Warehouse operators need a low mobile robot that drives under a standing pallet, lifts it off its stand and carries it to the next one, so that nobody walks behind a pallet truck. They buy through system integrators, usually ten or more at a time. It is a middle-priced product: cost matters, but a robot that stops in an aisle costs them more.

People work in the same aisles. The floor is dry indoor concrete at 5 to 40 °C, with printed position codes on it and on the undersides of the pallets. Pallets stand close together, so a carried pallet must keep its heading while the robot turns beneath it. The robot moves for half of its shift and is loaded for half of that. It is serviced on site with hand tools.

The maker is a sheet-metal and machining shop. It has no press tools for large panels, and its edge-finishing machine takes nothing longer than 300 mm.

| Need | Target or limit |
|---|---|
| Load | 1,000 kg; centre up to 600 mm above the pallet's underside and 50 mm off the middle |
| Pallet | 1,200 x 1,000 mm |
| Stand | pallet underside 430 mm above the floor; 1,000 mm clear between the legs |
| Clearance to the pallet or stand | at least 30 mm, lowered and raised |
| Lifting time | 3 s at most |
| Speed | at least 1.7 m/s empty, 1.0 m/s loaded |
| Stopping, loaded, forward | within 1 m |
| Turning on the spot | within a 1.6 m circle |
| Floor | uneven by up to 10 mm in a metre |
| Running time | 8 h |
| Site chargers | for 51.2 V batteries |
| Robot's mass | 320 kg at most |
| Safety | ISO 3691-4, with certified detection of people; finger gaps to ISO 13854 |
| Volume | 300 a year |

---

**What the stand and the load ask**

The pallet hangs at 430 mm. With 30 mm to spare below and above, the stroke must be at least 60 mm. The floor can take 10 mm more from each side, and the raised lift sags by about 2, so I take 2 x (30 + 10) + 2 = 82. A stroke of 80 would leave only 28 mm on the worst floor. The load surface stands at 390 mm lowered and 472 mm raised.

I budget 255 kg for the robot. Adding up the pieces gives about 286 kg, so I reckon with 1,290 kg on the floor. Carrier, table and risers weigh about 96 kg, so the lift must raise 1,096 x 9.81 = 10.8 kN.

**Grip that grows with the load**

Two driven wheels on the middle axle let the robot turn on the spot, and castors carry the corners. Fixed rigidly, the drive wheels would hang free over a dip. Pressing them down by springs alone also fails. A loaded stop at 1.2 m/s² needs 1.55 kN of grip, or 3.9 kN on the wheels at a friction of 0.4. The empty robot weighs only 2.8 kN, so such springs would lift it off its castors.

So each drive wheel shares a rocker with a front castor. The pivot stands 240 mm ahead of the axle and the castor 425 mm, so the wheel takes 185/425 = 44 % of the pivot's load. A 630 N spring on each rocker's tail adds about 0.6 kN per wheel. Loaded, 12.2 kN rests on the pivots and rear castors, and the two wheels together carry 0.28 x 12.2 + 1.2 = 4.6 kN.

A pivot nearer the axle would give more grip, but body and load tip about it. At 240 mm, with the load raised and 50 mm forward, the rear castors lift at about 1.9 m/s². At 150 mm they would lift at about 1.0, before the stop is over.

The rockers are 12 mm S355 plates on hardened 25 mm pins, and swing 3° each way between rubber pads.

**Wheel drives**

Each wheel has a 1 kW servo motor with a 2.5 N m spring brake and a 16:1 planetary reducer: 3.2 x 16 x 0.94 = 48 N m. Two wheels of 100 mm radius push with 960 N, against about 250 N of rolling drag. The loaded quick stop asks 77 N m per wheel; the reducer is rated 110 and the motor peaks at 144. At 187 rpm the robot runs 1.96 m/s.

The tyre's middle overhangs the outer of two 6008 bearings by 20.5 mm, so that bearing sees 2.3 x 55.5/35 = 3.6 kN at rest. Its dynamic rating is about 17 kN.

**Lifting 82 mm from a height of 162**

Between base plate and lowered carrier there are 162 mm. A scissor with 400 mm arms, its pins 100 mm apart in height when lowered, needs 10.8 x 387/100 = 42 kN to start. Four ball screws would fit, but need a chain round the cameras and the wheel motors, and their brake holds the whole load.

I use two cross shafts with four 82 mm arms. These swing 30° either side of level, and their rollers run in slotted blocks under the carrier. Tie rods join the shafts, and a crank of 30 mm radius drives them through 120 mm connecting rods on 60 mm levers. The two rods share a push of 10.8 x 82/60 = 14.8 kN, which is 24 MPa in their shanks (26 x 12 mm each). Both ends of the stroke lie close to the crank's dead centres, so the brake holds little there.

The lift has the wheels' motor with a 6 N m brake, a 100:1 reducer rated 230 N m and an 18 to 42 gear pair. At mid-stroke, the worst place, that gives 230 x 2.33 x 0.96 x 0.9 / 0.041 m = 11.3 kN. The reducer sets the limit, since the motor could bring 301 N m. A stroke takes 2.0 s.

The slots can't hold the carrier lengthwise, so two 25 mm hardened posts guide it. In a quick stop with the lift up, each takes 0.66 kN at 140 mm above its socket: 61 MPa.

**A pallet that keeps its heading**

The table turns back while the body turns. A motor on the centre line would block the upward camera, so the table sits on a slewing ring with a 168 mm bore, driven at its rim. A 400 W servo motor, a 40:1 right-angle reducer and a 20 to 120 gear pair give 275 N m and 75°/s. The pallet's inertia is about 203 kg m², so it gains 1.35 rad/s² and is at full speed in a second.

The table is 15 mm aluminium, about 31 kg before cut-outs. Steel of similar stiffness, 10 mm thick, would weigh 59 kg. Two bolted sheet-steel risers bring it up to the stands, and the 164 mm channel between them leaves the camera its view.

**Frame and covers for this shop**

At 300 a year, laser-cut plate needs no tooling. The frame is S355: a 5 mm base plate and 6 mm webs and walls that slot together before welding. Bearing housings are turned aluminium. The wheel axles and the crankshaft are 42CrMo4.

The covers are 1.5 mm DC01, cut, folded and rolled. Moulded covers would need large tools. The walls are too long for the edge-finishing machine, so their edges are brushed by hand while flat. Only small repeated pieces, the button cups, are injection moulded.

The carrier's skirt sinks into an opening in the hoods. The hoods' steel stands 25 mm clear all round, the finger gap, and a soft rubber lip closes all but 4 mm. But the lip gives way to a finger, and 21 mm below the hoods' top the webs stand only 178 - 162.5 = 15.5 mm from the skirt. A 10 mm aluminium ring between slewing ring and table keeps the lowered table 29 mm above the hoods, of which lip and sag take 4. Without it only 19 mm would be left.

**Power, stopping and cables**

Two 51.2 V, 20 Ah packs hold 2.05 kWh, or 256 W over 8 h. I estimate a mean demand of about 220 W.

Stop buttons and bumpers act through a safety controller: first a quick stop on the motors, then torque off. Loaded, the quick stop is set to 1.2 m/s², well under the 1.9 at which the rear castors can lift. From the loaded limit of 1.2 m/s, with 0.2 s of delay, the robot needs 0.24 + 0.6 = 0.84 m. Backward the load leans off the drive wheels and no scanner looks, so it only creeps at 0.3 m/s.

The cables that run to the rear lie in trays along both webs. The wheel motors have slack for the rockers and the table motor a loop for the stroke. The table carries no wiring, so it needs no slip ring.

**Building and servicing**

The frame is welded and coated. The rockers' pins and the lift shafts go in first, then the crank drive, built aside and dowelled. The tie plate closes the frame over it. Rockers, carrier, slewing ring and electrics follow, then covers, the table's ring, table and risers.

Each cover has one blind-mate plug. Raised 16 mm it is unplugged, and it then slides off lengthwise with the table in place. With the lift up, a battery pack comes out at the side. The screws of both jobs need only hexagon keys.

**Check against the brief**

| Target | Verdict |
|---|---|
| 1,000 kg | lifting force to be tested: 11.3 against 10.8 kN is a thin 5 %, and the tenth lost in the bushes is a guess; strength to be tested (table estimated at 130 MPa in a stop, yield 240; fatigue at its holes has yet to be worked out); tipping to be tested: with the load 50 mm forward it starts at about 1.9 m/s². Wheel brakes of 6 N m would give 1.8 if the supply fails, close below that. Those of 2.5 N m give (850 + 250) / 1,290 = 0.85, which once they close still stops the tonne in 0.85 m from 1.2 m/s (to keep within 1 m they must close in 0.12 s, also to be tested), and the loaded quick stop is set to 1.2. The brakes stop a light load harder, 100 kg at (850 + 75) / 390 = 2.4, about where a tall one starts to tip, so tipping must be tested with these too |
| Clearances | not shown yet: 40 mm lowered; 42 mm raised, less about 2 mm of sag. On the worst floor, 10 mm up or down under the robot, 30 mm are left either way. That leaves nothing over for build tolerances, so the sag must be measured, the risers made lower by the tolerances, and the stroke longer by twice these and any further sag |
| Between the legs | met: 866 mm over the bumpers leaves 67 mm to each leg, against 30 |
| Lifting time | met: 2.0 s, against 3 |
| Speed | met: 1.96 m/s empty, against 1.7, and 1.2 loaded, against 1.0 |
| Stopping | 0.84 m by calculation; to be tested, as it needs a floor friction of about 0.34 |
| Turning circle | met: 1.38 m for the body, 1.56 m for the corners of a centred pallet. One picked up more than 19 mm off centre could miss the 1.6 m |
| Heading and codes | to be tested; the body may turn no faster than the table's 75°/s |
| Uneven floor | 3° allows 22 mm between castor and drive wheel; grip to be tested |
| 8 h | to be tested: the estimated 220 W takes 86 % of new packs, so ageing must be reckoned in |
| 5 to 40 °C | not shown: the heat under the covers must be worked out |
| 51.2 V | met: both packs have 51.2 V |
| Mass | met: about 286 kg, against 320, though 12 % over my own budget |
| Finger gaps | missed: the sinking skirt passes the webs at only 15.5 mm, where a finger reaches through the soft lip. Carrier and webs must stand about 10 mm further apart on each side; room has to be found. Deeper down, the skirt passes the upper lift switch at 172 - 162.5 = 9.5 mm and stops only 2 to 4 mm above the rear levers' hubs, the shaft housings and the cross walls, and 157 - 140 = 17 mm above the wheel motors: the switch must be set back, and the others put out of a finger's reach. Not shown elsewhere: 25 mm between skirt and hoods, where the opening must grow by the tolerances, and 250 - 221 = 29 mm between the lowered table and the hoods, less 2 for the lip and about 2 for sag. That leaves nothing over either, so it too hangs on the measured sag |
| ISO 3691-4 | missed: the scanner is not a certified safety device, and it looks out about 0.2 m up, above a foot. Two certified scanners must sit low at opposite corners to see all round; room has to be found |
| Cost | not costed, nor are the shop's hours for 300 a year |

The scanner is the main weakness. Until both certified ones are in place, the robot must work in closed-off aisles. There is also no battery isolator outside: the key and the stop buttons cut the drives, but isolating the packs means taking off a cover. A lockable switch outside must break both packs' plus leads. It has to sit on the frame, as a cover's plug carries only 40 A, and a place has to be found where a hand reaches it.

The model below has neither the certified scanners nor the switch yet, nor the wider gap at the webs. Next:

1. Place scanners and switch.
2. Open the finger gaps between the skirt and the webs, the lift switch and the parts under it.
3. Test tipping.
4. Measure the sag, then test the lifting force.

All four hold up its release.

design.py (build123d, millimetres) builds the pieces and their assembly, and ends with product, the parts list, where each made piece names the folder of its shop programs. Its other words: bodies: what moves as one, the first standing still; joins: how the copies of a body hold; joints: a tree, each at 0 in the pose drawn; stops: copies that meet at the end of a range; loops: pins that close a linkage; couples: gears, screws, belts and cables; rolls: how it runs on the floor; springs: their two ends; cables: drawn only; order: each copy with the way it comes from, and how far; show: about six seconds of the product at work; along: threaded on before the wire is fixed; carries: the load of its use; yearly: how many are made in a year; spec: the ratings, loads, sizes and flows of such a product; drives: what moves each axis; tools: tool points with their payload; tolerances: datums, sizes and fits that matter, by piece. Part 1 of 5:

FILE: design.py
"""Under-ride lifting robot for one tonne: two drive wheels on rockers, four castors, a crank lift and a slewing table with two risers.
The front (low deck, laser scanner) faces -y, the robot's left is +x, and the origin is on the floor under the middle of the axle."""
import math

from build123d import *


SIDES = (1, -1)  # left, right
PITCH = {3: 0.5, 4: 0.7, 5: 0.8, 6: 1, 8: 1.25, 10: 1.5, 12: 1.75, 16: 1.5}
CLEAR = {3: 3.4, 4: 4.5, 5: 5.5, 6: 6.6, 8: 9, 10: 11}
RUN = 0.04  # play of a shaft in its bush, taken off the shaft
SLIP = 0.02  # play of a spigot in its bore
TIGHT = 0.02  # overlap of a bearing and its seat
PRESS = 0.04  # overlap of a press fit
BOND = 0.15  # room for retaining compound
WELD_GAP = 0.2
EDGE_BREAK = 0.3  # of cut edges that a hand meets: brushed on bent sheet, milled on plates and hubs
BACKLASH = 0.15

# Covers. A wall is drawn with its end face toward -y; the rear one is turned half round.
WIDTH, LENGTH, CORNER = 850, 1150, 80
SKIN = 1.5
SIDE_HEM, END_HEM = 32, 49  # lower edges of the walls
LOW_DECK, HIGH_DECK, HOOD_TOP = 165, 205, 221
STEP_Y = -165
SEAM = 0.5  # half the gap between the front and the rear cover
HOOD_X, HOOD_KNEE, HOOD_TIP, HOOD_REAR = 355, -210, -478, 435
DECK_LAP = 12  # the deck runs this far under the hood
COLLAR_BACK, COLLAR_H = 3, 10
HOOD_NOTCH = (14, 8)  # where the hoods' edges meet: long and deep
ARCH_R, ARCH_TOP, ARCH_X = 109, 48, 367
DECK_NOTCH = 65  # from the axle: each deck clears the tyre when a loaded rocker bears on its stop
PANE, PANE_LAP, PANE_T = (108, 30), 5, 2
OVAL = (74, 24)
REAR_COLUMN = 28  # pane, charging socket and oval stand to one side of the middle
FRONT_PANE, REAR_PANE = (106, 120), (REAR_COLUMN, 172)
FRONT_OVAL, REAR_OVAL = (0, 67), (REAR_COLUMN, 75)
SIDE_PANE_Y, FRONT_SIDE_PANE_Z, REAR_SIDE_PANE_Z = -277, 133, 157
STOP_CUP, STOP_CUP_DEPTH = (88, 60), 32
FRONT_STOP, REAR_STOP = (240, 109), (240, 134)
SIDE_STOP_Y, FRONT_SIDE_STOP_Z, REAR_SIDE_STOP_Z = -430, 116, 140
CONTROL_CUP, CONTROL_CUP_DEPTH, CONTROLS, CONTROL_PITCH = (176, 61), 21, (-192, 110), 38
CUP_WALL, CUP_R, CUP_EAR = 3, 6, 11  # the studs stand CUP_EAR beside an opening
SCREEN, SCREEN_AT = (100, 82), (-186, 144)
SOCKET, SOCKET_AT = (75, 32), (REAR_COLUMN, 115)
SENSOR_STUDS, STUD_FLANGE = 55, (11, 1)
COVER_PLUG, COVER_PLUG_X, COVER_PLUG_Z, COVER_PLUG_STUDS, PLUG_NOSE = (70, 30, 24), (124, 252), 75, 44, (60, 10, 12)
EYE_X, EYE_Z, EYE_D = 298, 149, 11
POST_Y, NOTCH_TOP = -177, 54
FRONT_SCREW_Z, REAR_SCREW_Z = (45, 83, 148), (45, 83, 170)
FRONT_DECK_SCREWS = [(s * x, y) for x, y in ((75, -485), (362, -358)) for s in SIDES]
REAR_DECK_SCREWS = [(s * 318, -538) for s in SIDES]
SCANNER_Y, SCANNER_SCREWS, CAP_W, CAP_L = -510, 18, 66, 104
LAMP_Y, LAMP_Z, LAMP_T, LAMP_PROUD = -400, 50, 15, 3
LAMP_BACK = ((362, -552), (405, -402))  # the edge that the lamp board lights
LAMP_SCREWS, LAMP_BRACKET_T = ((391, -520), (410, -450)), 4
LAMP_BOARD, LAMP_BOARD_SCREWS, BOARD_T = (140, 15), 52, 1.6
BUMPER_Z, BUMPER_H, BUMPER_OUT, RAIL_T = 29, 18, 8, 3
BUMPER_LEAD = (188, 38)

# Frame
GROUND, BASE_T = 25, 5
FLOOR = GROUND + BASE_T
WEB_X, WEB_T, WEB_Y, WEB_LOW, WEB_TOP, WEB_TAIL = 178, 6, (-470, 540), 158, 200, 56
WEB_OUT = WEB_X + WEB_T
CROSS_Y, CROSS_X, CROSS_TOP, HALF_LAP = 62, 196, 148, 90
LUG_X, LUG_T, LUG_Y, LUG_TOP, PIVOT_WALL_TOP = 301, 12, (-268, -215), 92, 120
TIE_PLATE_Y, TIE_PLATE_Z, TIE_PLATE_T, TIE_PLATE_SCREWS, LEDGE = (347, 446), 170, 4, (366, 398, 430), (30, 12)
SILL_W, SILL_T = 60, 8
POST_SOCKET = (40, 45)
HARNESS_WINDOW, HARNESS_AT, TRIM_LIP, TRIM_T, WALL_TRIM_L = (84, 76, 15), (-334, 100), 5, 1.5, 240
TIE_HOLE = 5
WHEEL_BAY, BAY_CORNER, MOTOR_WINDOW = (300, 112), 3, (100, 114)
CASTOR_X, CASTOR_Y, CASTOR_H, CASTOR_BOLTS, CASTOR_WELL = 265, 425, 105, 80, 150
CASTOR_D, CASTOR_TRAIL = 75, 25
SHELF_T, SHELF_W, SHELF_X, SHELF_NOTCH = 12, 110, 350, 12
SIDE_POST = (40, 20)
SIDE_POST_FEET = [(WIDTH / 2 - SKIN - 12, d) for d in (-12, 12)]
DECK_POST_D = 14
PAD, PAD_R = (40, 20, 6), 2

# Drive wheels
WHEEL_D, WHEEL_W, RIM_D, WHEEL_FACE = 200, 50, 176, 423
AXLE_Z = WHEEL_D / 2
WHEEL_WEB, WHEEL_DISH, WHEEL_BORE, WHEEL_PCD = 18, 158, 40, 100
WHEEL_RATIO = 16
# Rockers and axles
PIVOT, PIVOT_D, ROCK = (-240, 63), 25, 3  # body and load tip about the pivots, so these stand well ahead of the table's centre
ARM_X, ARM_T, ARM_BORE, AXLE_PCD = 320, 12, 80, 130
HUB_X, HUB_L, HUB_D = 314.8, 76, 40
TONGUE_X = 171
PLATE_TAIL, TAIL_TOE, TAIL_R = (30, 50), 6, 30  # width at its root, and length along the arm
KEEPER_T, KEEPER_SCREWS = 5, [(PIVOT[0] + d, PIVOT[1] + 21) for d in (-14, 14)]
AXLE_D, AXLE_BEARING, AXLE_BEARING_W, AXLE_BEARINGS = 40, 68, 15, (15, 50)  # 6008; places from the arm's inner face
AXLE_FLANGE = WHEEL_FACE - WHEEL_WEB - ARM_X  # the face that the wheel sits on
DRIVE_SHAFT_D = 22
# A spring of 14 N/mm bears with 630 N on each rocker's tail, and adds grip to its drive wheel
SPRING_AT, SPRING_D, SPRING_WIRE, SPRING_COILS, SPRING_FREE, SPRING_L = (283, 86), 42, 5, 9, 135, 90
SEAT_W, SEAT_Z, SEAT_POCKET, SEAT_SLOT = 52, 58, 3, 16
SPRING_Z = SEAT_Z + ARM_T - SEAT_POCKET
SPRING_POST_D, SPRING_POST_TOP, SPRING_THREAD, SPRING_CAP_T = 12, 212, 60, 4
SPRING_RIB = ((WEB_OUT, 76), (238, 52), (252, 38), (268, 38))  # its upper edge, which dips under the seat

# Lift
STROKE = 82
CARRIER, CARRIER_TOP, SKIRT_Z = (325, 553), 204, 152
FINGER_GAP = 25  # between the skirt and the hoods' steel, ISO 13854
WELL = tuple(size + 2 * FINGER_GAP for size in CARRIER)
LIP_GAP, LIP_LAP, LIP_T, LIP_R = 4, 14, 2, (4, 16)  # a soft lip spans that gap
# Its linkage
CARRIER_T, CARRIER_W = 12, 308
CARRIER_RIB_T, CARRIER_RIB_TOP, CARRIER_RIB = 6, 199, ((176, 157), (198, 186), (245, 186))  # its lower edge rises over a standoff
SHAFT_Y, SHAFT_Z, SHAFT_D, JOURNAL_D, JOURNAL_X, SHAFT_END = (-130, 280), 120, 35, 30, 155.5, 177
LIFT_ARM, LEVER, LEVER_T, ARM_PLANE, TIE_PLANE = 82, 60, 15, 137, 52
TIE_FLAT, ARM_FLAT = 16.2, 15.2  # from a shaft's axis to the flats that its levers sit on
SWING = math.degrees(math.asin(STROKE / 2 / LIFT_ARM))
ROD_T, ROD_W, ROD_EYE, PIN_D, BUSH_FLANGE = 12, 26, 38, 20, 1.5
CON_ROD, CRANK_R, CRANK_AT = 120, 30, (395, 100)
HOUSING_D, HOUSING_PCD, HOUSING_FLANGE = 58, 74, (88, 8)
SHAFT_BEARING, SHAFT_BALL = (47, 18), (40.7, 22)  # GE 30: outer and inner ring
ROLLER_D, TRACK_X, TRACK_T, TRACK_Y, TRACK_W, TRACK_SCREWS = 35, 114, 20, 205, 76, 22
SKIRT_SCREW_Z, SKIRT_RELIEF = 178, (64, 5)
GUIDE_Y, GUIDE_D, GUIDE_TOP, GUIDE_L, GUIDE_PCD, GUIDE_FLANGE = 235, 25, 239, 64, 52, 14
GUIDE_BUSH_L, GUIDE_PLAY, GUIDE_FOOT = 25, 0.12, 56  # under the tonne each short bush swings 0.11 outward, within its play
LIFT_MODULE, LIFT_TEETH, LIFT_RATIO, GEAR_X, GEAR_W, SEAT_D = 3, (18, 42), 100, 122, 30, 28
LIFT_MOTOR_AT = (CRANK_AT[0] + LIFT_MODULE * sum(LIFT_TEETH) / 2, CRANK_AT[1])
CHEEK_X, CHEEK_T, CHEEK_Y, CHEEK_SCREWS, CHEEK_DOWELS = 100, 20, (325, 441), (335, 365, 401, 431), (350, 416)
CRANK_BEARING = (30, 62, 16)  # 20206
PINION_BEARING, PINION_BEARINGS, PINION_PILOT = (40, 62, 12), (5.5, 55), (70, 2.5)  # 6908; places from the reducer's face
LIFT_SPIGOT, LIFT_PCD = 80, 100
CRANK_PIN_D = 16

# Table and risers
TABLE_TURN = -1
TABLE, TABLE_Z, TABLE_T, TABLE_BEVEL = (830, 910), 250, 15, 5
TABLE_RING = (236, 288, 10)  # bore, outside and thickness; it keeps the lowered table a finger's gap above the hoods
TABLE_WINDOW = (130, 280, 380, 390, 40)  # under each end of a riser, where the plate carries little
RISER, RISER_X, RISER_TOP, RISER_SKIN = (330, 820), 247, 390, 2
RISER_BASE_L, RISER_BASE_T, RISER_BOLT_Y, RISER_BOLT_PITCH = 880, 5, 425, 78
RISER_SLOT, RISER_SLOT_PITCH, RISER_SCREW_PITCH, RISER_SCREW_Z = (200, 6), 260, 132, 7
RISER_MAT, RISER_MAT_R = (310, 800, 2), 10
RISER_H = RISER_TOP - RISER_MAT[2] - TABLE_Z - TABLE_T - RISER_BASE_T
HOIST_EYES = (110, 400)  # threads for four M10 eye bolts
GUARD_R, GUARD_LOBE, GUARD_TOP = 158, 34, TABLE_Z - 3
# Slewing drive
RIB_Y = (-300, -130, 130, 300)
SLEW_MODULE, SLEW_TEETH, SLEW_RATIO, PINION_ANGLE = 2.5, (20, 120), 40, 132
SLEW_BORE, SLEW_RACE, INNER_PCD, OUTER_PCD, SLEW_BOLTS = 168, 230, 196, 264, 12
PINION_Z, PINION_W, PINION_BORE, PINION_HUB = 207, 27, 16, (28, 9)
SLEW_SPIGOT, SLEW_PCD = 50, 70
CAMERA_HOLE, HOME_AT, SWITCH_HOLE = 104, (68, 0), 12.5
FACING, CARRIER_SEAT, TABLE_SEAT, SEAT_RUNOUT = 1, 234, 316, 10  # both seats of the ring are faced; the table's runs out in a radius
CAMERA_GLASS, GLASS_BED = (114, 3), 0.5
HOME_TARGET, HOME_GAP = (8, 20, 13, 5.3), 2  # thread, length, across flats, head

# Electrics
BATTERY, BATTERY_AT = (176, 200, 150), (310, 230)
SERVO_DRIVE = (100, 150, 32)
SERVO_DRIVES_AT = [(250, -135), (-250, -135), (120, -360), (-120, -360)]  # left wheel, right wheel, lift, table
CONTROLLER, CONTROLLER_AT = (124, 170, 42), (0, -365)
IO_BOARD, IO_BOARD_HOLES, IO_STANDOFF = (110, 90), (100, 80), 10
IO_PLUGS = {**{name: (24 * k - 24, -38) for k, name in enumerate(("front cover", "sounder", "supply"))},
            **{name: (15 * k - 30, 38) for k, name in enumerate(("rear cover", "bus", "home", "lift up", "lift down"))}}
CONVERTER, CONVERTER_AT = (70, 100, 32), (-130, -492)
CONTACTOR, CONTACTOR_AT = (52, 80, 54), (-38, -497)
PRECHARGE, PRECHARGE_AT = (44, 64, 26), (124, -474)
SAFETY, SAFETY_AT = (56, 120, 40), (252, -311)
FUSE_BLOCK, FUSE_BLOCK_AT = (72, 80, 26), (28, -497)
SOUNDER, SOUNDER_AT = (56, 84, 30), (-252, -311)
CAMERA_BRIDGE, CAMERA_Z, CAMERA_SCREWS = (80, 80, 2), 106, 22
BRIDGE_FEET = [(s * 55, d) for s in SIDES for d in (-26, 26)]
TRAY, TRAY_Y, TRAY_Z, TRAY_SCREWS, TRAY_SCREW_Z = (36, 580, 25), 30, 175, (-265, 0, 265), 17


UP = (Align.CENTER, Align.CENTER, Align.MIN)
DOWN = (Align.CENTER, Align.CENTER, Align.MAX)
X, Y, Z = Vector(1, 0, 0), Vector(0, 1, 0), Vector(0, 0, 1)


def polar(r, angle, about=(0, 0)):
    return about[0] + r * math.cos(math.radians(angle)), about[1] + r * math.sin(math.radians(angle))


def bolt_circle(d, count, start=0, about=(0, 0)):
    return [polar(d / 2, start + 360 * k / count, about) for k in range(count)]


def corners(w, h, about=(0, 0)):
    return [(about[0] + a * w / 2, about[1] + b * h / 2) for a in SIDES for b in SIDES]


def facing(at, way, turn=0):
    """A place whose z points along way; its x is level, and turned from there by turn."""
    way = Vector(way)
    return Plane(origin=at, x_dir=X if abs(way.Z) > 0.9 else Z.cross(way), z_dir=way).location * Rot(0, 0, turn)


def half_section(*points):
    """The face to revolve about z, from (diameter, z) points."""
    return Face(Wire.make_polygon([(d / 2, 0, z) for d, z in points]))


def link_outline(a, ra, b, rb):
    """Two round ends and the tangents between them."""
    a, b = Vector(a), Vector(b)
    lean = math.degrees(math.acos((ra - rb) / (b - a).length))
    way = (b - a).normalized()
    p, q = way.rotate(Axis.Z, lean), way.rotate(Axis.Z, -lean)
    return Face(Wire([Edge.make_three_point_arc(a + p * ra, a - way * ra, a + q * ra), Edge.make_line(a + q * ra, b + q * rb),
                      Edge.make_three_point_arc(b + q * rb, b + way * rb, b + p * rb), Edge.make_line(b + p * rb, a + p * ra)]))


def holes(d, points):
    """Round holes in the sketch that is being drawn."""
    with Locations(*points):
        Circle(d / 2, mode=Mode.SUBTRACT)


def window(x0, y0, x1, y1, r):
    """An opening with round corners in the sketch that is being drawn."""
    with Locations(((x0 + x1) / 2, (y0 + y1) / 2)):
        RectangleRounded(abs(x1 - x0), abs(y1 - y0), r, mode=Mode.SUBTRACT)


def block(x0, y0, z0, x1, y1, z1, mode=Mode.ADD):
    with Locations(((x0 + x1) / 2, (y0 + y1) / 2, (z0 + z1) / 2)):
        Box(abs(x1 - x0), abs(y1 - y0), abs(z1 - z0), mode=mode)


def drill(points, way, d, depth):
    with Locations(*[facing(p, way) for p in points]):
        Cylinder(d / 2, depth, align=UP, mode=Mode.SUBTRACT)


def tap(points, way, d, depth):
    """Blind threads, with three pitches of core hole under them."""
    drill(points, way, d, depth)
    drill(points, way, round(d - PITCH[d], 1), depth + 3 * PITCH[d])


def countersink(points, way, d, depth):
    """Clearance holes for ISO 10642 screws."""
    drill(points, way, CLEAR[d], depth)
    with Locations(*[facing(p, way) for p in points]):
        Cone(1.12 * d, d / 2, 0.62 * d, align=UP, mode=Mode.SUBTRACT)


def keyway(bore, width, depth, length):
    """DIN 6885 keyway through a hub, toward +x."""
    block(0, -width / 2, -length, bore / 2 + depth, width / 2, length, Mode.SUBTRACT)


def key_seat(at, way, length, width, depth):
    """DIN 6885 seat along z, sunk from the shaft's crown at 'at'."""
    seat = link_outline((width / 2 - length / 2, 0), width / 2, (length / 2 - width / 2, 0), width / 2)
    extrude(Plane(origin=at, x_dir=Z, z_dir=way).location * seat, depth, dir=way, mode=Mode.SUBTRACT)


def folded(outline, top, t, hems):
    """A sheet with flanges folded down at a radius of one thickness. outline: its outer corners, anticlockwise; hems: the lower edge of the flange on each side, or None."""
    points = [Vector(p) for p in outline]
    ways = [(b - a).normalized() for a, b in zip(points, points[1:] + points[:1])]
    backs = [0 if hem is None else 2 * t for hem in hems]
    turns = [math.radians(ways[k - 1].get_angle(ways[k])) for k in range(len(points))]
    flat = [p + (ways[k] * backs[k - 1] - ways[k - 1] * backs[k]) / math.sin(turns[k]) for k, p in enumerate(points)]
    extrude(Face(Wire.make_polygon([p + Z * top for p in flat])), t, dir=-Z)
    knee = top - 2 * t
    for k, hem in enumerate(hems):
        if hem is None:
            continue
        after = (k + 1) % len(points)
        way, out = ways[k], ways[k].cross(Z)
        met = [hems[k - 1] is not None, hems[after] is not None]  # a corner has a relief, and ears that close it for welding
        ears = [(t * math.tan(turns[i] / 2) - 0.15) * m for i, m in zip((k, after), met)]
        a, b = flat[k] + way * t * met[0], flat[after] - way * t * met[1]
        revolve(Face(Wire.make_polygon([a + Z * (top - t), b + Z * (top - t), b + Z * top, a + Z * top])), Axis(a + Z * knee, way), 90)
        a, b = flat[k] - way * ears[0] + out * t, flat[after] + way * ears[1] + out * t
        extrude(Face(Wire.make_polygon([a + Z * knee, b + Z * knee, b + Z * hem, a + Z * hem])), t, dir=out)


def cut_edges(sheet, t):
    """The edges where the two skins of a sheet meet its narrow cut faces."""
    skins = sheet.faces().filter_by(lambda face: 2 * face.area > t * sum(edge.length for edge in face.edges()))
    rims = [edge for skin in skins for edge in skin.edges()]
    return [edge for edge in rims if rims.count(edge) == 1]


def bent_strip(points, t):
    """The section of a strip that is bent square at each inner point of its centre line, at a radius of one thickness."""
    with BuildSketch() as strip:
        with BuildLine() as line:
            FilletPolyline(*points, radius=1.5 * t)
        trace(line.line, line_width=t)
    return strip.sketch.clean()


def gear_outline(module, teeth):
    """Involute teeth of 20 degrees, one of them on +x."""
    pitch = module * teeth / 2
    base, tip, root = pitch * math.cos(math.radians(20)), pitch + module, pitch - 1.25 * module

    def involute(r):
        a = math.acos(min(base / r, 1))
        return math.degrees(math.tan(a) - a)

    def half(r):
        return math.degrees((math.pi * module - 2 * BACKLASH) / 4 / pitch) + involute(pitch) - involute(r)

    foot, edges = max(base, root), []
    radii = [foot + (tip - foot) * f for f in (0, 0.08, 0.25, 0.5, 0.75, 1)]
    for k in range(teeth):
        mid, step = 360 * k / teeth, 360 / teeth
        for s in SIDES:
            edges.append(Edge.make_spline([Vector(polar(r, mid + s * half(r))) for r in radii]))
            if foot > root:
                edges.append(Edge.make_line(polar(root, mid + s * half(foot)), polar(foot, mid + s * half(foot))))
        edges.append(Edge.make_three_point_arc(polar(tip, mid - half(tip)), polar(tip, mid), polar(tip, mid + half(tip))))
        edges.append(Edge.make_three_point_arc(polar(root, mid + half(foot)), polar(root, mid + step / 2), polar(root, mid + step - half(foot))))
    return Face(Wire(edges))


# ---------------------------------------------------------------- covers

END_FACE = Plane.XZ.offset(LENGTH / 2)  # sketches on it are (x, z)


def plan(inset):
    """The body's outline from above, so far inside the skin."""
    with BuildSketch() as outline:
        RectangleRounded(WIDTH - 2 * inset, LENGTH - 2 * inset, CORNER - inset)
    return outline.sketch


def plain_wall(deck, pane_z, stop, side_stop_z, screw_z):
    """The rolled band of a cover, with what both ends share: arches, lamp notches, side panes, screw holes and two stop buttons."""
    with BuildPart() as wall:
        with BuildSketch(Plane.XY.offset(SIDE_HEM)):
            add(plan(0))
            add(plan(SKIN), mode=Mode.SUBTRACT)
        extrude(amount=HIGH_DECK - SIDE_HEM)
        block(-WIDTH, -ARCH_TOP, 0, WIDTH, LENGTH, HOOD_TOP, Mode.SUBTRACT)
        block(-WIDTH, -LENGTH, 0, WIDTH, LAMP_Y + 2, END_HEM, Mode.SUBTRACT)
        for s in SIDES:
            block(s * (LAMP_BACK[0][0] - 4), -LENGTH, 0, s * WIDTH, LAMP_Y + 2, LAMP_Z + LAMP_T + 1, Mode.SUBTRACT)
        with BuildSketch(Plane.YZ):
            with Locations((0, AXLE_Z)):
                Circle(ARCH_R)
                Rectangle(2 * ARCH_R, AXLE_Z, align=(Align.CENTER, Align.MAX))
            with Locations((SIDE_PANE_Y, pane_z)):
                RectangleRounded(*PANE, 3)
            with Locations((POST_Y, SIDE_HEM)):
                SlotOverall(2 * (NOTCH_TOP - SIDE_HEM), CLEAR[6] + 0.4, rotation=90)
            with Locations(*[(POST_Y, z) for z in screw_z[1:]]):
                Circle(CLEAR[6] / 2 + 0.2)
            if deck < HIGH_DECK:
                with Locations((STEP_Y, deck)):
                    Rectangle(LENGTH, HIGH_DECK, align=(Align.MAX, Align.MIN))
        extrude(amount=WIDTH, both=True, mode=Mode.SUBTRACT)
        with BuildSketch(Plane.YZ):
            with Locations((SIDE_STOP_Y, side_stop_z)):
                RectangleRounded(*STOP_CUP, CUP_R)
        extrude(amount=-WIDTH, mode=Mode.SUBTRACT)
        with BuildSketch(END_FACE):
            with Locations(stop):
                RectangleRounded(*STOP_CUP, CUP_R)
        extrude(amount=-SKIN, mode=Mode.SUBTRACT)
    return wall.part


def make_front_wall(brushed=True):
    with BuildPart() as wall:
        add(plain_wall(LOW_DECK, FRONT_SIDE_PANE_Z, FRONT_STOP, FRONT_SIDE_STOP_Z, FRONT_SCREW_Z))
        with BuildSketch(END_FACE):
            with Locations(CONTROLS):
                RectangleRounded(*CONTROL_CUP, CUP_R)
            with Locations(FRONT_PANE):
                RectangleRounded(*PANE, 3)
            with Locations(FRONT_OVAL):
                SlotOverall(*OVAL)
            with Locations(*[(s * EYE_X, EYE_Z) for s in SIDES]):
                Circle(EYE_D / 2)
        extrude(amount=-SKIN, mode=Mode.SUBTRACT)
        if brushed:
            chamfer(cut_edges(wall, SKIN), EDGE_BREAK)
    return wall.part


def make_rear_wall(brushed=True):
    with BuildPart() as wall:
        add(plain_wall(HIGH_DECK, REAR_SIDE_PANE_Z, REAR_STOP, REAR_SIDE_STOP_Z, REAR_SCREW_Z))
        with BuildSketch(END_FACE):
            with Locations(SCREEN_AT):
                RectangleRounded(SCREEN[0] + 1, SCREEN[1] + 1, 3)
            with Locations(REAR_PANE):
                RectangleRounded(*PANE, 3)
            with Locations(SOCKET_AT):
                RectangleRounded(*SOCKET, 3)
            with Locations(REAR_OVAL):
                SlotOverall(*OVAL)
        extrude(amount=-SKIN, mode=Mode.SUBTRACT)
        if brushed:
            chamfer(cut_edges(wall, SKIN), EDGE_BREAK)
    return wall.part


def make_front_deck():
    """The low deck; its two arms step up over the wheels."""
    low, high, inner = LOW_DECK - SKIN / 2, HIGH_DECK - SKIN / 2, HOOD_X - DECK_LAP
    with BuildPart() as deck:
        extrude(Plane.YZ * bent_strip([(-LENGTH / 2, low), (STEP_Y + SKIN / 2, low), (STEP_Y + SKIN / 2, high), (-SEAM, high)], SKIN), WIDTH / 2, dir=X, both=True)
        with BuildSketch():
            add(plan(SKIN))
            Polygon((inner, 0), (-inner, 0), (-inner, HOOD_KNEE + DECK_LAP / 2), (0, HOOD_TIP + 1.25 * DECK_LAP), (inner, HOOD_KNEE + DECK_LAP / 2), align=None, mode=Mode.SUBTRACT)
            for s in SIDES:
                window(s * ARCH_X, -DECK_NOTCH, s * WIDTH, DECK_NOTCH, 5)
            holes(CLEAR[5] + 1, FRONT_DECK_SCREWS)
            holes(CLEAR[4], [(s * SCANNER_SCREWS, SCANNER_Y) for s in SIDES])
            holes(16, [(0, SCANNER_Y)])  # the scanner's cable
        extrude(amount=HOOD_TOP, mode=Mode.INTERSECT)
    return deck.part


def make_rear_deck():
    with BuildPart() as deck:
        with BuildSketch():
            add(plan(SKIN))
            with Locations((0, -SEAM)):
                Rectangle(WIDTH, LENGTH, align=(Align.CENTER, Align.MIN), mode=Mode.SUBTRACT)
            window(DECK_LAP - HOOD_X, DECK_LAP - HOOD_REAR, HOOD_X - DECK_LAP, LENGTH, 10)
            for s in SIDES:
                window(s * ARCH_X, -DECK_NOTCH, s * WIDTH, DECK_NOTCH, 5)
            holes(CLEAR[5] + 1, REAR_DECK_SCREWS)
        extrude(amount=SKIN)
    return deck.part


def cut_well():
    """The lift's opening in a hood, and the notches at the seam."""
    with BuildSketch() as well:
        RectangleRounded(*WELL, 6)
    extrude(well.sketch, HOOD_TOP, mode=Mode.SUBTRACT)
    long, deep = HOOD_NOTCH
    for s in SIDES:
        block(s * (HOOD_X - deep), -long / 2, HOOD_TOP - deep, s * WIDTH, 0, HOOD_TOP, Mode.SUBTRACT)


LIP_INSIDE, LIP_OUTSIDE = [size + 2 * LIP_GAP for size in CARRIER], [size + 2 * LIP_LAP for size in WELL]


def make_well_lip():  # keeps dirt out of the well, and gives way to a finger under the sinking skirt
    with BuildPart() as lip:
        with BuildSketch():
            RectangleRounded(*LIP_OUTSIDE, LIP_R[1])
            RectangleRounded(*LIP_INSIDE, LIP_R[0], mode=Mode.SUBTRACT)
            with Locations((0, -SEAM)):
                Rectangle(WIDTH, LENGTH, align=(Align.CENTER, Align.MIN), mode=Mode.SUBTRACT)
        extrude(amount=LIP_T)
    return lip.part


def make_well_collar():  # stiffens a hood's edge from below
    w, l = (size / 2 + COLLAR_BACK + SKIN / 2 for size in WELL)
    with BuildPart() as collar:
        extrude(bent_strip([(-w, -SEAM), (-w, -l), (w, -l), (w, -SEAM)], SKIN), COLLAR_H, dir=-Z)
    return collar.part


def make_front_hood():
    """A wedge, so that the scanner at its tip sees past both shoulders."""
    with BuildPart() as hood:
        folded([(-HOOD_X, -SEAM), (-HOOD_X, HOOD_KNEE), (0, HOOD_TIP), (HOOD_X, HOOD_KNEE), (HOOD_X, -SEAM)], HOOD_TOP, SKIN, [LOW_DECK] * 4 + [None])
        with BuildSketch(Plane.YZ):  # the flanges step up with the deck
            Polygon((0, LOW_DECK), (0, HIGH_DECK), (STEP_Y, HIGH_DECK), (STEP_Y, LOW_DECK + 2), (STEP_Y - 2, LOW_DECK), align=None)
        extrude(amount=WIDTH, both=True, mode=Mode.SUBTRACT)
        cut_well()
    return hood.part


def make_rear_hood():
    with BuildPart() as hood:
        folded([(-HOOD_X, -SEAM), (-HOOD_X, -HOOD_REAR), (HOOD_X, -HOOD_REAR), (HOOD_X, -SEAM)], HOOD_TOP, SKIN, [HIGH_DECK] * 3 + [None])
        cut_well()
    return hood.part


def make_scanner_cap():
    with BuildPart() as cap:
        with BuildSketch() as outline:
            with Locations((0, -CAP_W / 2)):
                Rectangle(CAP_W, CAP_L, align=(Align.CENTER, Align.MIN))
            fillet(outline.vertices().group_by(Axis.Y)[0], 12)
            fillet(outline.vertices().group_by(Axis.Y)[-1], 3)
        extrude(amount=SKIN)
    return cap.part


def make_window_pane():
    with BuildPart() as pane:
        with BuildSketch():
            RectangleRounded(PANE[0] + 2 * PANE_LAP, PANE[1] + 2 * PANE_LAP, 5)
        extrude(amount=-PANE_T)
    return pane.part


def make_oval_window():
    with BuildPart() as pane:
        with BuildSketch():
            SlotOverall(OVAL[0] + 2 * PANE_LAP, OVAL[1] + 2 * PANE_LAP)
        extrude(amount=-PANE_T)
    return pane.part


def cup_body(size, depth, grow):
    """A pocket's room (grow 0) or its outside (grow one wall), with two degrees of draft."""
    lean = 2 * (depth + grow) * math.tan(math.radians(2))
    with BuildPart() as body:
        for z, less in ((0, 0), (-depth - grow, lean)):
            with BuildSketch(Plane.XY.offset(z)):
                RectangleRounded(size[0] + 2 * grow - less, size[1] + 2 * grow - less, CUP_R + grow - less / 2)
        loft(ruled=True)
        fillet(body.edges().group_by(Axis.Z)[0], 1.2 + grow)
    return body.part


def stud_seats(x):
    """Holes for two weld studs, with room for their flanges."""
    seats = [(s * x, 0) for s in SIDES]
    drill(seats, -Z, 5, CUP_WALL)
    drill(seats, -Z, STUD_FLANGE[0] + 1, STUD_FLANGE[1])


def cup(size, depth, hole, places):
    with BuildPart() as pocket:
        with BuildSketch():
            RectangleRounded(size[0] + 2 * CUP_EAR + 16, size[1] + 12, 8)
        extrude(amount=-CUP_WALL)
        stud_seats(size[0] / 2 + CUP_EAR)
        add(cup_body(size, depth, CUP_WALL))
        fillet(max(pocket.faces().filter_by(Axis.Z).group_by(Axis.Z)[1][0].inner_wires(), key=lambda wire: wire.length).edges(), 1)
        add(cup_body(size, depth, 0), mode=Mode.SUBTRACT)
        drill([(x, 0, -depth) for x in places], -Z, hole, CUP_WALL)
    return pocket.part


CONTROL_X = [CONTROL_PITCH * (k - 1.5) for k in range(4)]


def make_stop_cup():
    return cup(STOP_CUP, STOP_CUP_DEPTH, 22.3, [0])  # IEC 60947-5-1 hole


def make_control_cup():
    return cup(CONTROL_CUP, CONTROL_CUP_DEPTH, 19.2, CONTROL_X)


LAMP_MIDDLE = (Vector(LAMP_BACK[0]) + Vector(LAMP_BACK[1])) / 2
LAMP_ALONG = (Vector(LAMP_BACK[1]) - Vector(LAMP_BACK[0])).normalized()
LAMP_OUT = LAMP_ALONG.cross(Z)


def make_lamp_lens():
    """A light guide round the corner, lit from its back edge; turned over, it fits the other corners."""
    (ax, ay), (bx, by) = LAMP_BACK
    with BuildPart() as lens:
        with BuildSketch() as outline:
            add(plan(-LAMP_PROUD))
            Polygon((ax - 2, -LENGTH), (WIDTH, -LENGTH), (WIDTH, by + 2), (bx, by + 2), (bx, by), (ax, ay), (ax - 2, ay), align=None, mode=Mode.INTERSECT)
            with Locations(Pos(LAMP_MIDDLE) * Rot(0, 0, math.degrees(math.atan2(by - ay, bx - ax)))):
                RectangleRounded(2 * LAMP_BOARD_SCREWS - 12, 6, 2, mode=Mode.SUBTRACT)  # room for the diodes
            holes(CLEAR[4] + 0.5, LAMP_SCREWS)
        extrude(amount=LAMP_T / 2, both=True)
        tap([LAMP_MIDDLE + LAMP_ALONG * s * LAMP_BOARD_SCREWS for s in SIDES], LAMP_OUT, 3, 8)
    return lens.part


def make_lamp_bracket():  # welded into a cover's corner; the lens hangs under it and comes off with the cover
    (ax, ay), (bx, by) = LAMP_SCREWS
    with BuildPart() as bracket:
        with BuildSketch():
            add(plan(SKIN))
            Polygon((ax - 9, ay - 14), (WIDTH, ay - 14), (WIDTH, by + 12), (bx - 8, by + 12), (ax - 9, ay), align=None, mode=Mode.INTERSECT)
            holes(4, LAMP_SCREWS)
        extrude(amount=LAMP_BRACKET_T / 2, both=True)
    return bracket.part


def make_bumper_rail(brushed=True):
    with BuildPart() as rail:
        with BuildSketch(Plane.XY.offset(GROUND)):
            add(plan(0))
            add(plan(RAIL_T), mode=Mode.SUBTRACT)
        extrude(amount=BUMPER_Z + BUMPER_H - GROUND)
        block(-WIDTH, LAMP_Y, 0, WIDTH, LENGTH, HOOD_TOP, Mode.SUBTRACT)
        drill([(BUMPER_LEAD[0], -LENGTH / 2, BUMPER_LEAD[1])], Y, 7, RAIL_T)
        if brushed:
            chamfer(cut_edges(rail, RAIL_T), EDGE_BREAK)
    return rail.part


def make_bumper():
    with BuildPart() as bumper:
        with BuildSketch(Plane.XY.offset(BUMPER_Z)):
            add(plan(-BUMPER_OUT))
        extrude(amount=BUMPER_H)
        fillet(bumper.edges().filter_by(Plane.XY), 6)
        extrude(plan(0), HOOD_TOP, mode=Mode.SUBTRACT)
        block(-WIDTH, LAMP_Y, 0, WIDTH, LENGTH, HOOD_TOP, Mode.SUBTRACT)
    return bumper.part


# ---------------------------------------------------------------- table and risers

RISER_BOLTS = [(RISER_BOLT_PITCH * (k - 1.5), s * RISER_BOLT_Y) for s in SIDES for k in range(4)]
RISER_SCREWS = [RISER_SCREW_PITCH * k for k in (-1, 0, 1)]
PINION_AT = polar(SLEW_MODULE * sum(SLEW_TEETH) / 2, PINION_ANGLE)


def make_table():
    """One plate, bevelled from below. Its underside is faced for the table ring, and the camera's glass lies flush in its top."""
    x0, y0, x1, y1, r = TABLE_WINDOW
    with BuildPart() as table:
        with BuildSketch():
            RectangleRounded(*TABLE, TABLE_BEVEL + 3)
            holes(CAMERA_HOLE, [(0, 0)])
            holes(HOME_TARGET[0], [HOME_AT])
            holes(10, corners(*HOIST_EYES))
            for s in SIDES:
                holes(10, [(s * RISER_X + x, y) for x, y in RISER_BOLTS])
                for e in SIDES:
                    window(s * x0, e * y0, s * x1, e * y1, r)
        extrude(amount=TABLE_T)
        chamfer(table.faces().sort_by(Axis.Z)[0].outer_wire().edges(), TABLE_BEVEL)
        with BuildSketch(Plane.XZ) as seat:
            with Locations((0, FACING)):
                Rectangle(TABLE_SEAT / 2 + SEAT_RUNOUT, 2 * SEAT_RUNOUT, align=(Align.MIN, Align.MAX))
            fillet(seat.vertices().group_by(Axis.Y)[-1].sort_by(Axis.X)[-1], SEAT_RUNOUT)
        revolve(axis=Axis.Z, mode=Mode.SUBTRACT)
        drill([(0, 0, TABLE_T)], -Z, CAMERA_GLASS[0] + 2 * GLASS_BED, CAMERA_GLASS[1])
        countersink([(x, y, TABLE_T) for x, y in bolt_circle(OUTER_PCD, SLEW_BOLTS, 15)], -Z, 10, TABLE_T)
    return table.part


def make_table_ring():
    """Between the slewing ring and the table; turned flat on both faces."""
    bore, d, t = TABLE_RING
    with BuildPart() as ring:
        revolve(half_section((bore + 1, 0), (d - 1, 0), (d, 0.5), (d, t - 0.5), (d - 1, t), (bore + 1, t), (bore, t - 0.5), (bore, 0.5)), Axis.Z)
        drill(bolt_circle(OUTER_PCD, SLEW_BOLTS, 15), Z, CLEAR[10], t)
    return ring.part


def make_camera_window():  # bedded all round in polyurethane sealant
    with BuildPart() as glass:
        Cylinder(CAMERA_GLASS[0] / 2, CAMERA_GLASS[1], align=DOWN)
    return glass.part


def make_riser_base():
    stations = (-RISER[1] / 2 + 8, *RIB_Y, RISER[1] / 2 - 8)
    with BuildPart() as base:
        with BuildSketch():
            RectangleRounded(RISER[0], RISER_BASE_L, 3)
            holes(CLEAR[10], RISER_BOLTS)
            for a, b in zip(stations, stations[1:]):
                window(18 - RISER[0] / 2, a + 11, RISER[0] / 2 - 18, b - 11, 15)
        extrude(amount=RISER_BASE_T)
    return base.part


def make_riser_rib():
    w, h = RISER[0] - 2 * RISER_SKIN - 1, RISER_H - RISER_SKIN
    with BuildPart() as rib:
        with BuildSketch() as outline:
            Rectangle(w, h, align=(Align.CENTER, Align.MIN))
            chamfer(outline.vertices().group_by(Axis.Y)[-1], 5)
            holes(76, [(x, h / 2) for x in (-104, 0, 104)])
        extrude(amount=RISER_SKIN / 2, both=True)
    return rib.part


def make_riser_bar():  # takes the screws of the hood
    with BuildPart() as bar:
        with BuildSketch():
            Rectangle(2 * RISER_SCREW_PITCH + 30, 2 * RISER_SCREW_Z + 2, align=(Align.CENTER, Align.MIN))
            holes(5, [(x, RISER_SCREW_Z) for x in RISER_SCREWS])
        extrude(amount=-RISER_BASE_T)
    return bar.part


def make_riser_hood(brushed=True):
    w, l = RISER[0] / 2, RISER[1] / 2
    with BuildPart() as hood:
        folded([(-w, -l), (w, -l), (w, l), (-w, l)], RISER_H, RISER_SKIN, [0] * 4)
        with BuildSketch(Plane.YZ):
            with GridLocations(RISER_SLOT_PITCH, 0, 3, 1):
                RectangleRounded(RISER_SLOT[0], 2 * RISER_SLOT[1], 2)
        extrude(amount=RISER[0], both=True, mode=Mode.SUBTRACT)
        drill([(x, -l, RISER_SCREW_Z) for x in RISER_SCREWS], Y, CLEAR[5] + 0.5, RISER[1])
        if brushed:
            edges = cut_edges(hood, RISER_SKIN)
            bend_ends = [edge for edge in edges if edge.geom_type == GeomType.CIRCLE and edge.center().Z > RISER_H / 2]
            relieved = hood.part.chamfer(EDGE_BREAK, None, bend_ends)
            chamfer([edge for edge in edges if edge not in bend_ends], EDGE_BREAK)
            add(relieved, mode=Mode.INTERSECT)
    return hood.part


def make_riser_mat():  # keeps the pallet from sliding
    with BuildPart() as mat:
        with BuildSketch():
            RectangleRounded(*RISER_MAT[:2], RISER_MAT_R)
        extrude(amount=RISER_MAT[2])
    return mat.part


def make_carrier_guard():
    w, l = CARRIER[0] / 2, CARRIER[1] / 2
    with BuildPart() as guard:
        folded([(-w, -l), (w, -l), (w, l), (-w, l)], CARRIER_TOP + SKIN, SKIN, [SKIRT_Z] * 4)
        drill([(0, 0, SKIRT_Z)], Z, SLEW_RACE + 6, GUARD_TOP)
        drill([(*PINION_AT, CARRIER_TOP)], Z, PINION_HUB[0] + 4, SKIN)
        drill([(0, s * GUIDE_Y, CARRIER_TOP) for s in SIDES], Z, GUIDE_PCD + 14, SKIN)  # a guide post and the screws of its housing
        block(-w, -SKIRT_RELIEF[0] / 2, SKIRT_Z, w, SKIRT_RELIEF[0] / 2, SKIRT_Z + SKIRT_RELIEF[1], Mode.SUBTRACT)  # the wheel motors rise to here
        drill([(-w, e * TRACK_Y, SKIRT_SCREW_Z) for e in SIDES], X, CLEAR[5] + 1, CARRIER[0])
    return guard.part


def make_gear_guard():
    """A hoop round the slewing ring and its pinion, which lies on +x."""
    reach = (SLEW_MODULE * sum(SLEW_TEETH) / 2, 0)
    lean = math.degrees(math.acos((GUARD_R - GUARD_LOBE) / reach[0]))
    with BuildPart() as guard:
        with BuildSketch():
            add(link_outline((0, 0), GUARD_R, reach, GUARD_LOBE))
            add(link_outline((0, 0), GUARD_R - SKIN, reach, GUARD_LOBE - SKIN), mode=Mode.SUBTRACT)
            with Locations(Rot(0, 0, lean) * Pos(GUARD_R, -60)):
                Rectangle(10, 0.4, mode=Mode.SUBTRACT)  # the seam
        extrude(amount=GUARD_TOP - CARRIER_TOP - SKIN)
    return guard.part


def make_wheel_hub():
    """The outer face is z = 0."""
    with BuildPart() as hub:
        d = RIM_D - BOND
        revolve(half_section((WHEEL_BORE + 2, 0), (d - 2, 0), (d, -1), (d, 1 - WHEEL_W), (d - 2, -WHEEL_W), (WHEEL_DISH + 2, -WHEEL_W), (WHEEL_DISH, 1 - WHEEL_W),
                             (WHEEL_DISH, -WHEEL_WEB), (WHEEL_BORE + 2, -WHEEL_WEB), (WHEEL_BORE, 1 - WHEEL_WEB), (WHEEL_BORE, -1)), Axis.Z)
        with PolarLocations(WHEEL_PCD / 2, 4):
            CounterBoreHole(CLEAR[10] / 2, 9, 11)
    return hub.part


def make_tyre():
    with BuildPart() as tyre:
        Cylinder(WHEEL_D / 2, WHEEL_W, align=DOWN)
        fillet(tyre.edges().filter_by(GeomType.CIRCLE), 4)
        Hole(RIM_D / 2)
    return tyre.part


# ---------------------------------------------------------------- frame
# Plates that stand along the robot are drawn in (y, z), those that stand across it in (x, z).

CASTORS = [(s * CASTOR_X, e * CASTOR_Y) for e in (-1, 1) for s in SIDES]
SPRINGS = [(s * SPRING_AT[0], SPRING_AT[1]) for s in SIDES]
DECK_POSTS = FRONT_DECK_SCREWS + [(-x, -y) for x, y in REAR_DECK_SCREWS]
SIDE_POST_SCREWS = [(s * x, e * POST_Y + d) for e in SIDES for s in SIDES for x, d in SIDE_POST_FEET]
CHEEK_MIDDLE = CHEEK_X + CHEEK_T / 2
BATTERY_SCREWS = [p for s in SIDES for p in corners(BATTERY[0] - 40, BATTERY[1] + 16, (s * BATTERY_AT[0], BATTERY_AT[1]))]
COVER_SOCKET = (COVER_PLUG[0] + 32, COVER_PLUG[2] - 2, COVER_PLUG_Z - COVER_PLUG[1] / 2 - 0.5 - FLOOR)
COVER_SOCKETS_AT = [(-e * x, e * (LENGTH / 2 - SKIN - CUP_WALL - COVER_SOCKET[1] / 2)) for e, x in zip((-1, 1), COVER_PLUG_X)]
UNITS = [*[(SERVO_DRIVE, at) for at in SERVO_DRIVES_AT], (CONTROLLER, CONTROLLER_AT), (CONVERTER, CONVERTER_AT), (CONTACTOR, CONTACTOR_AT), (FUSE_BLOCK, FUSE_BLOCK_AT), (PRECHARGE, PRECHARGE_AT)]
CROSSWISE_UNITS = [(SAFETY[1], SAFETY_AT), (SOUNDER[1], SOUNDER_AT), *[(COVER_SOCKET[0], at) for at in COVER_SOCKETS_AT]]
UNIT_SCREWS = [(x, y + e * (size[1] / 2 - 6)) for size, (x, y) in UNITS for e in SIDES] + [(x + s * (l / 2 - 6), y) for l, (x, y) in CROSSWISE_UNITS for s in SIDES]
ROLLER_LOW = polar(LIFT_ARM, 180 + SWING, (SHAFT_Y[0], SHAFT_Z))
LIFT_SWITCHES = [(ROLLER_LOW[0], ROLLER_LOW[1] + rise) for rise in (0, STROKE)]
HOUSING_SCREWS = [p for y in SHAFT_Y for p in bolt_circle(HOUSING_PCD, 3, 90, (y, SHAFT_Z))]
SHELF_TOP = CASTOR_H + SHELF_T
WALLS_Y = (-CROSS_Y - WEB_T / 2, CROSS_Y + WEB_T / 2, LUG_Y[0] - WEB_T / 2)  # the middles of the cross walls and the pivot wall
LUG_OUT, LEDGE_X, LEDGE_FRONT = LUG_X + LUG_T, WEB_OUT + LEDGE[0] / 2, TIE_PLATE_Y[0] + WEB_T
TIE_PLATE_BOLTS = [(s * x, y) for x in (LEDGE_X, CHEEK_MIDDLE) for s in SIDES for y in TIE_PLATE_SCREWS]


def rocked(z, angle):
    """The height of the front edge of a rocker's pad, z at rest, when the rocker has tipped by angle."""
    a = math.radians(angle)
    return PIVOT[1] - (CASTOR_Y + PAD[0] / 2 + PIVOT[0]) * math.sin(a) + (z - PIVOT[1]) * math.cos(a)


def make_base_plate():
    with BuildPart() as base:
        with BuildSketch() as outline:
            add(plan(RAIL_T))
            holes(CASTOR_WELL, CASTORS)
            holes(66, [(0, 0)])  # the lower camera looks through here
            holes(SPRING_POST_D + WELD_GAP, SPRINGS)
            for s in SIDES:
                window(s * WHEEL_BAY[0], -WHEEL_BAY[1], s * WIDTH, WHEEL_BAY[1], 8)
                window(s * (BATTERY_AT[0] - 70), BATTERY_AT[1] - 84, s * (BATTERY_AT[0] + 70), BATTERY_AT[1] + 84, 20)
            fillet([v for v in outline.vertices() if abs(v.X) > WIDTH / 2 - RAIL_T - 1 and abs(v.Y) < WHEEL_BAY[1] + 1], BAY_CORNER)
            holes(4, UNIT_SCREWS + BRIDGE_FEET)
            holes(5, BATTERY_SCREWS)
            holes(8, [(s * CHEEK_MIDDLE, y) for s in SIDES for y in CHEEK_DOWELS])
        extrude(amount=BASE_T)
        countersink(DECK_POSTS + SIDE_POST_SCREWS, Z, 6, BASE_T)
        countersink([(s * CHEEK_MIDDLE, y) for s in SIDES for y in CHEEK_SCREWS] + [(0, s * GUIDE_Y) for s in SIDES], Z, 6, BASE_T)
    return base.part

def make_web():
    """Behind the tie plate only a low tail runs on, over which the lift motor is drawn out."""
    (front, rear), (step_front, step_rear) = WEB_Y, TIE_PLATE_Y
    with BuildPart() as web:
        with BuildSketch():
            Polygon((front, FLOOR), (rear, FLOOR), (rear, FLOOR + 8), (rear - 36, WEB_TAIL), (step_rear + 6, WEB_TAIL), (step_rear, WEB_TAIL + 6), (step_rear, TIE_PLATE_Z), (step_front, TIE_PLATE_Z),
                    (step_front - 30, WEB_TOP), (-268, WEB_TOP), (-310, WEB_LOW), (front, WEB_LOW), align=None)
            with Locations((0, AXLE_Z)):
                RectangleRounded(*MOTOR_WINDOW, 8, mode=Mode.SUBTRACT)
            with Locations(HARNESS_AT):
                RectangleRounded(*HARNESS_WINDOW, mode=Mode.SUBTRACT)
            window(95, 62, 215, 165, 20)
            window(-CASTOR_Y - 30, rocked(CASTOR_H - PAD[2], ROCK), -CASTOR_Y + 30, rocked(SHELF_TOP + PAD[2], -ROCK), 4)  # the rocker's stops
            with Locations(*[(y, FLOOR) for y in WALLS_Y]):
                Rectangle(WEB_T + WELD_GAP, 2 * (HALF_LAP - FLOOR), mode=Mode.SUBTRACT)
            holes(HOUSING_D, [(y, SHAFT_Z) for y in SHAFT_Y])
            holes(PIVOT_D, [PIVOT])
            holes(33, [polar(LEVER, 270 + SWING, (SHAFT_Y[1], SHAFT_Z))])  # the connecting rod's pin goes in here
            holes(SWITCH_HOLE, LIFT_SWITCHES)
            holes(14, [(e * TRACK_Y, SKIRT_SCREW_Z) for e in SIDES])  # a driver reaches the guard's screws here
            holes(6, HOUSING_SCREWS + KEEPER_SCREWS)
            holes(4, [(TRAY_Y + y, TRAY_Z + TRAY_SCREW_Z) for y in TRAY_SCREWS])
        extrude(amount=WEB_T)
    return web.part


def half_laps(top):
    """Slots for the webs, and holes for cable ties, in the wall that is being drawn."""
    with Locations(*[(s * (WEB_X + WEB_T / 2), top) for s in SIDES]):
        Rectangle(WEB_T + WELD_GAP, 2 * (top - HALF_LAP), mode=Mode.SUBTRACT)
    holes(TIE_HOLE, [(50 * k, top - 14) for k in range(-2, 3)])


def make_cross_wall():
    with BuildPart() as wall:
        with BuildSketch():
            with Locations((0, FLOOR)):
                Rectangle(2 * CROSS_X, CROSS_TOP - FLOOR, align=(Align.CENTER, Align.MIN))
            for s in SIDES:
                window(s * 42, 40, s * 118, 92, 6)  # a tie rod
            half_laps(CROSS_TOP)
        extrude(amount=WEB_T)
    return wall.part


def make_pivot_wall():
    """Joins the two pivot lugs across the robot."""
    half = [(LUG_OUT, FLOOR), (LUG_OUT, LUG_TOP), (CROSS_X, PIVOT_WALL_TOP)]
    with BuildPart() as wall:
        with BuildSketch():
            Polygon(*half, *[(-x, z) for x, z in reversed(half)], align=None)
            half_laps(PIVOT_WALL_TOP)
        extrude(amount=WEB_T)
    return wall.part


def make_pivot_lug():
    with BuildPart() as lug:
        with BuildSketch():
            Polygon((LUG_Y[0], FLOOR), (LUG_Y[1], FLOOR), (LUG_Y[1], LUG_TOP), (LUG_Y[0], LUG_TOP), align=None)
            holes(PIVOT_D, [PIVOT])
        extrude(amount=LUG_T)
    return lug.part


def make_pivot_rib():
    with BuildPart() as rib:
        with BuildSketch():
            with Locations((WEB_OUT, FLOOR)):
                Rectangle(LUG_X - WEB_OUT, LUG_TOP - FLOOR, align=Align.MIN)
            holes(TIE_HOLE, [((WEB_OUT + LUG_X) / 2 + s * 25, LUG_TOP - 10) for s in SIDES])
        extrude(amount=WEB_T / 2, both=True)
    return rib.part


def make_spring_rib():
    """Leads the pull of a spring post from the base plate into the web."""
    with BuildPart() as rib:
        with BuildSketch():
            Polygon((WEB_OUT, FLOOR), (SPRING_RIB[-1][0], FLOOR), *reversed(SPRING_RIB), align=None)
        extrude(amount=WEB_T / 2, both=True)
    return rib.part


def make_spring_post():
    """Welded through the base plate; its thread is long enough for the nut to wind the free spring down."""
    d, h = SPRING_POST_D, SPRING_POST_TOP - GROUND
    with BuildPart() as post:
        revolve(half_section((0, 0), (d - 2, 0), (d, 1), (d, h - 1), (d - 2, h), (0, h)), Axis.Z)
    return post.part


def make_post_socket():
    d, h = POST_SOCKET
    with BuildPart() as socket:
        revolve(half_section((GUIDE_D + 1, 0), (d - 1, 0), (d, 0.5), (d, h - 1), (d - 2, h), (GUIDE_D + 2, h), (GUIDE_D, h - 1), (GUIDE_D, 0.5)), Axis.Z)
    return socket.part


def make_sill():
    """The guide post passes through it and stands on the base plate; the wide hole is the run-out for the socket's reamer."""
    with BuildPart() as sill:
        with BuildSketch():
            Rectangle(2 * WEB_X, SILL_W)
            holes(GUIDE_D + 2, [(0, 0)])
        extrude(amount=SILL_T)
    return sill.part


def make_castor_shelf():
    """Notched where the lift motor is drawn out."""
    rear, notch = CASTOR_Y + SHELF_W / 2, WEB_OUT + SHELF_NOTCH
    with BuildPart() as shelf:
        with BuildSketch():
            Polygon((WEB_OUT, LEDGE_FRONT), (SHELF_X, LEDGE_FRONT), (SHELF_X, rear), (notch + 12, rear), (notch, rear - 12), (notch, TIE_PLATE_Y[1]), (WEB_OUT, TIE_PLATE_Y[1]), align=None)
            holes(10, corners(CASTOR_BOLTS, CASTOR_BOLTS, (CASTOR_X, CASTOR_Y)))
            holes(50, [(CASTOR_X, CASTOR_Y)])
        extrude(amount=SHELF_T / 2, both=True)
    return shelf.part


def make_shelf_gusset():
    """Leads a rear castor's moment into the base plate and the tie plate; a pack is lifted out over its slope."""
    ledge = WEB_OUT + LEDGE[0]
    with BuildPart() as gusset:
        with BuildSketch():
            Polygon((WEB_OUT, FLOOR), (SHELF_X, FLOOR), (SHELF_X, SHELF_TOP), (ledge + 50, SHELF_TOP + 8), (ledge + 8, SHELF_TOP + 28), (ledge, TIE_PLATE_Z), (WEB_OUT, TIE_PLATE_Z), align=None)
            window(ledge + 26, FLOOR + 20, SHELF_X - 24, CASTOR_H - 16, 18)
        extrude(amount=WEB_T / 2, both=True)
    return gusset.part


def make_tie_ledge():
    """Welded to the outside of a web, level with its edge."""
    with BuildPart() as ledge:
        with BuildSketch():
            with Locations((LEDGE_X, LEDGE_FRONT)):
                Rectangle(LEDGE[0], TIE_PLATE_Y[1] - LEDGE_FRONT, align=(Align.CENTER, Align.MIN))
            holes(8, [(LEDGE_X, y) for y in TIE_PLATE_SCREWS])
        extrude(amount=LEDGE[1] / 2, both=True)
    return ledge.part


def make_tie_plate():
    """Closes the frame over the crank: it props the webs against the rear castors, and holds the heads of the cheeks."""
    front, rear = TIE_PLATE_Y
    with BuildPart() as plate:
        with BuildSketch():
            with Locations((0, front)):
                RectangleRounded(2 * (WEB_OUT + LEDGE[0]), rear - front, 4, align=(Align.CENTER, Align.MIN))
            window(24 - CHEEK_X, front + 26, CHEEK_X - 24, rear - 26, 20)
            holes(CLEAR[8] + 2, TIE_PLATE_BOLTS[:6])  # room for the welded frame's width
            holes(CLEAR[8], TIE_PLATE_BOLTS[6:])
        extrude(amount=TIE_PLATE_T)
    return plate.part


def make_shelf_leg():
    with BuildPart() as leg:
        with BuildSketch():
            Rectangle(SHELF_W, CASTOR_H - FLOOR, align=(Align.CENTER, Align.MIN))
        extrude(amount=WEB_T)
    return leg.part


def side_post(screw_z, deck):
    """Takes a cover's side screws, and its deck rests on it. Drawn in (y, z) from its foot; z = 0 is its outer face."""
    with BuildPart() as post:
        with BuildSketch():
            Rectangle(SIDE_POST[0], deck - SKIN - FLOOR, align=(Align.CENTER, Align.MIN))
            holes(6, [(0, z - FLOOR) for z in screw_z])
        extrude(amount=-SIDE_POST[1])
        tap([(d, 0, x + SKIN - WIDTH / 2) for x, d in SIDE_POST_FEET], Y, 6, 13)
    return post.part


def make_front_side_post():
    return side_post(FRONT_SCREW_Z, LOW_DECK)


def make_rear_side_post():
    return side_post(REAR_SCREW_Z, HIGH_DECK)


def deck_post(deck):
    d, h = DECK_POST_D, deck - SKIN - FLOOR
    with BuildPart() as post:
        revolve(half_section((0, 0), (d - 1, 0), (d, 0.5), (d, h - 0.5), (d - 1, h), (0, h)), Axis.Z)
        tap([(0, 0, 0)], Z, 6, 13)
        tap([(0, 0, h)], -Z, 5, 11)
    return post.part


def make_front_deck_post():
    return deck_post(LOW_DECK)


def make_rear_deck_post():
    return deck_post(HIGH_DECK)


def make_cable_tray():
    w, l, h = TRAY
    with BuildPart() as tray:
        extrude(Plane.XZ * bent_strip([(SKIN / 2, h), (SKIN / 2, SKIN / 2), (w, SKIN / 2)], SKIN), l / 2, dir=Y, both=True)
        with BuildSketch():
            with Locations((w / 2 + 3, 0)), GridLocations(20, 110, 2, 6):
                SlotOverall(10, 3, rotation=90)  # for cable ties
        extrude(amount=SKIN, mode=Mode.SUBTRACT)
        drill([(0, y, TRAY_SCREW_Z) for y in TRAY_SCREWS], X, CLEAR[4] + 0.5, SKIN)
    return tray.part


CAMERA_BOLTS = [(s * CAMERA_SCREWS, s * CAMERA_SCREWS) for s in SIDES]


def make_camera_bridge():
    l, w, t = CAMERA_BRIDGE
    foot, leg, top = BRIDGE_FEET[0][0] + 6, (w + t) / 2, CAMERA_Z - FLOOR - t / 2
    with BuildPart() as bridge:
        extrude(Plane.XZ * bent_strip([(-foot, t / 2), (-leg, t / 2), (-leg, top), (leg, top), (leg, t / 2), (foot, t / 2)], t), l / 2, dir=Y, both=True)
        drill(BRIDGE_FEET, Z, CLEAR[4] + 1, t)
        drill([(x, y, top - t) for x, y in CAMERA_BOLTS], Z, CLEAR[4], 2 * t)
    return bridge.part


def make_rubber_pad():
    with BuildPart() as pad:
        with BuildSketch():
            RectangleRounded(PAD[0], PAD[1], PAD_R)
        extrude(amount=PAD[2])
    return pad.part


# ---------------------------------------------------------------- rockers and axles

AXLE_BOLTS = bolt_circle(AXLE_PCD, 4, 45)
BUSH_25 = 28  # bore for the composite bushes of a 25 mm pin


def make_rocker_arm():
    nose, head, (y, z) = -CASTOR_Y - SHELF_W / 2, AXLE_PCD / 2 + 9, PIVOT
    low, high, tail = CASTOR_D + 7, SHELF_TOP + 9, SPRING_AT[1] + SEAT_W / 2
    with BuildPart() as arm:
        with BuildSketch():
            with Locations((0, AXLE_Z)):
                Circle(head)
            Polygon((nose, CASTOR_H - 6), (nose + 40, low), (y - 120, low), (y - 26, z - 28), (y + 20, z - 28), (-50, AXLE_Z - 42), (-40, AXLE_Z + 54), (y, high), (nose + 6, high), (nose, high - 6), align=None)
            Polygon((45, SEAT_Z - 14), (tail, SEAT_Z - 6), (tail, SEAT_Z + ARM_T + 8), (60, AXLE_Z + 36), align=None)
            holes(ARM_BORE, [(0, AXLE_Z)])
            holes(CLEAR[8], bolt_circle(AXLE_PCD, 4, 45, (0, AXLE_Z)))
            holes(HUB_D + WELD_GAP, [PIVOT])
        extrude(amount=ARM_T)
    return arm.part
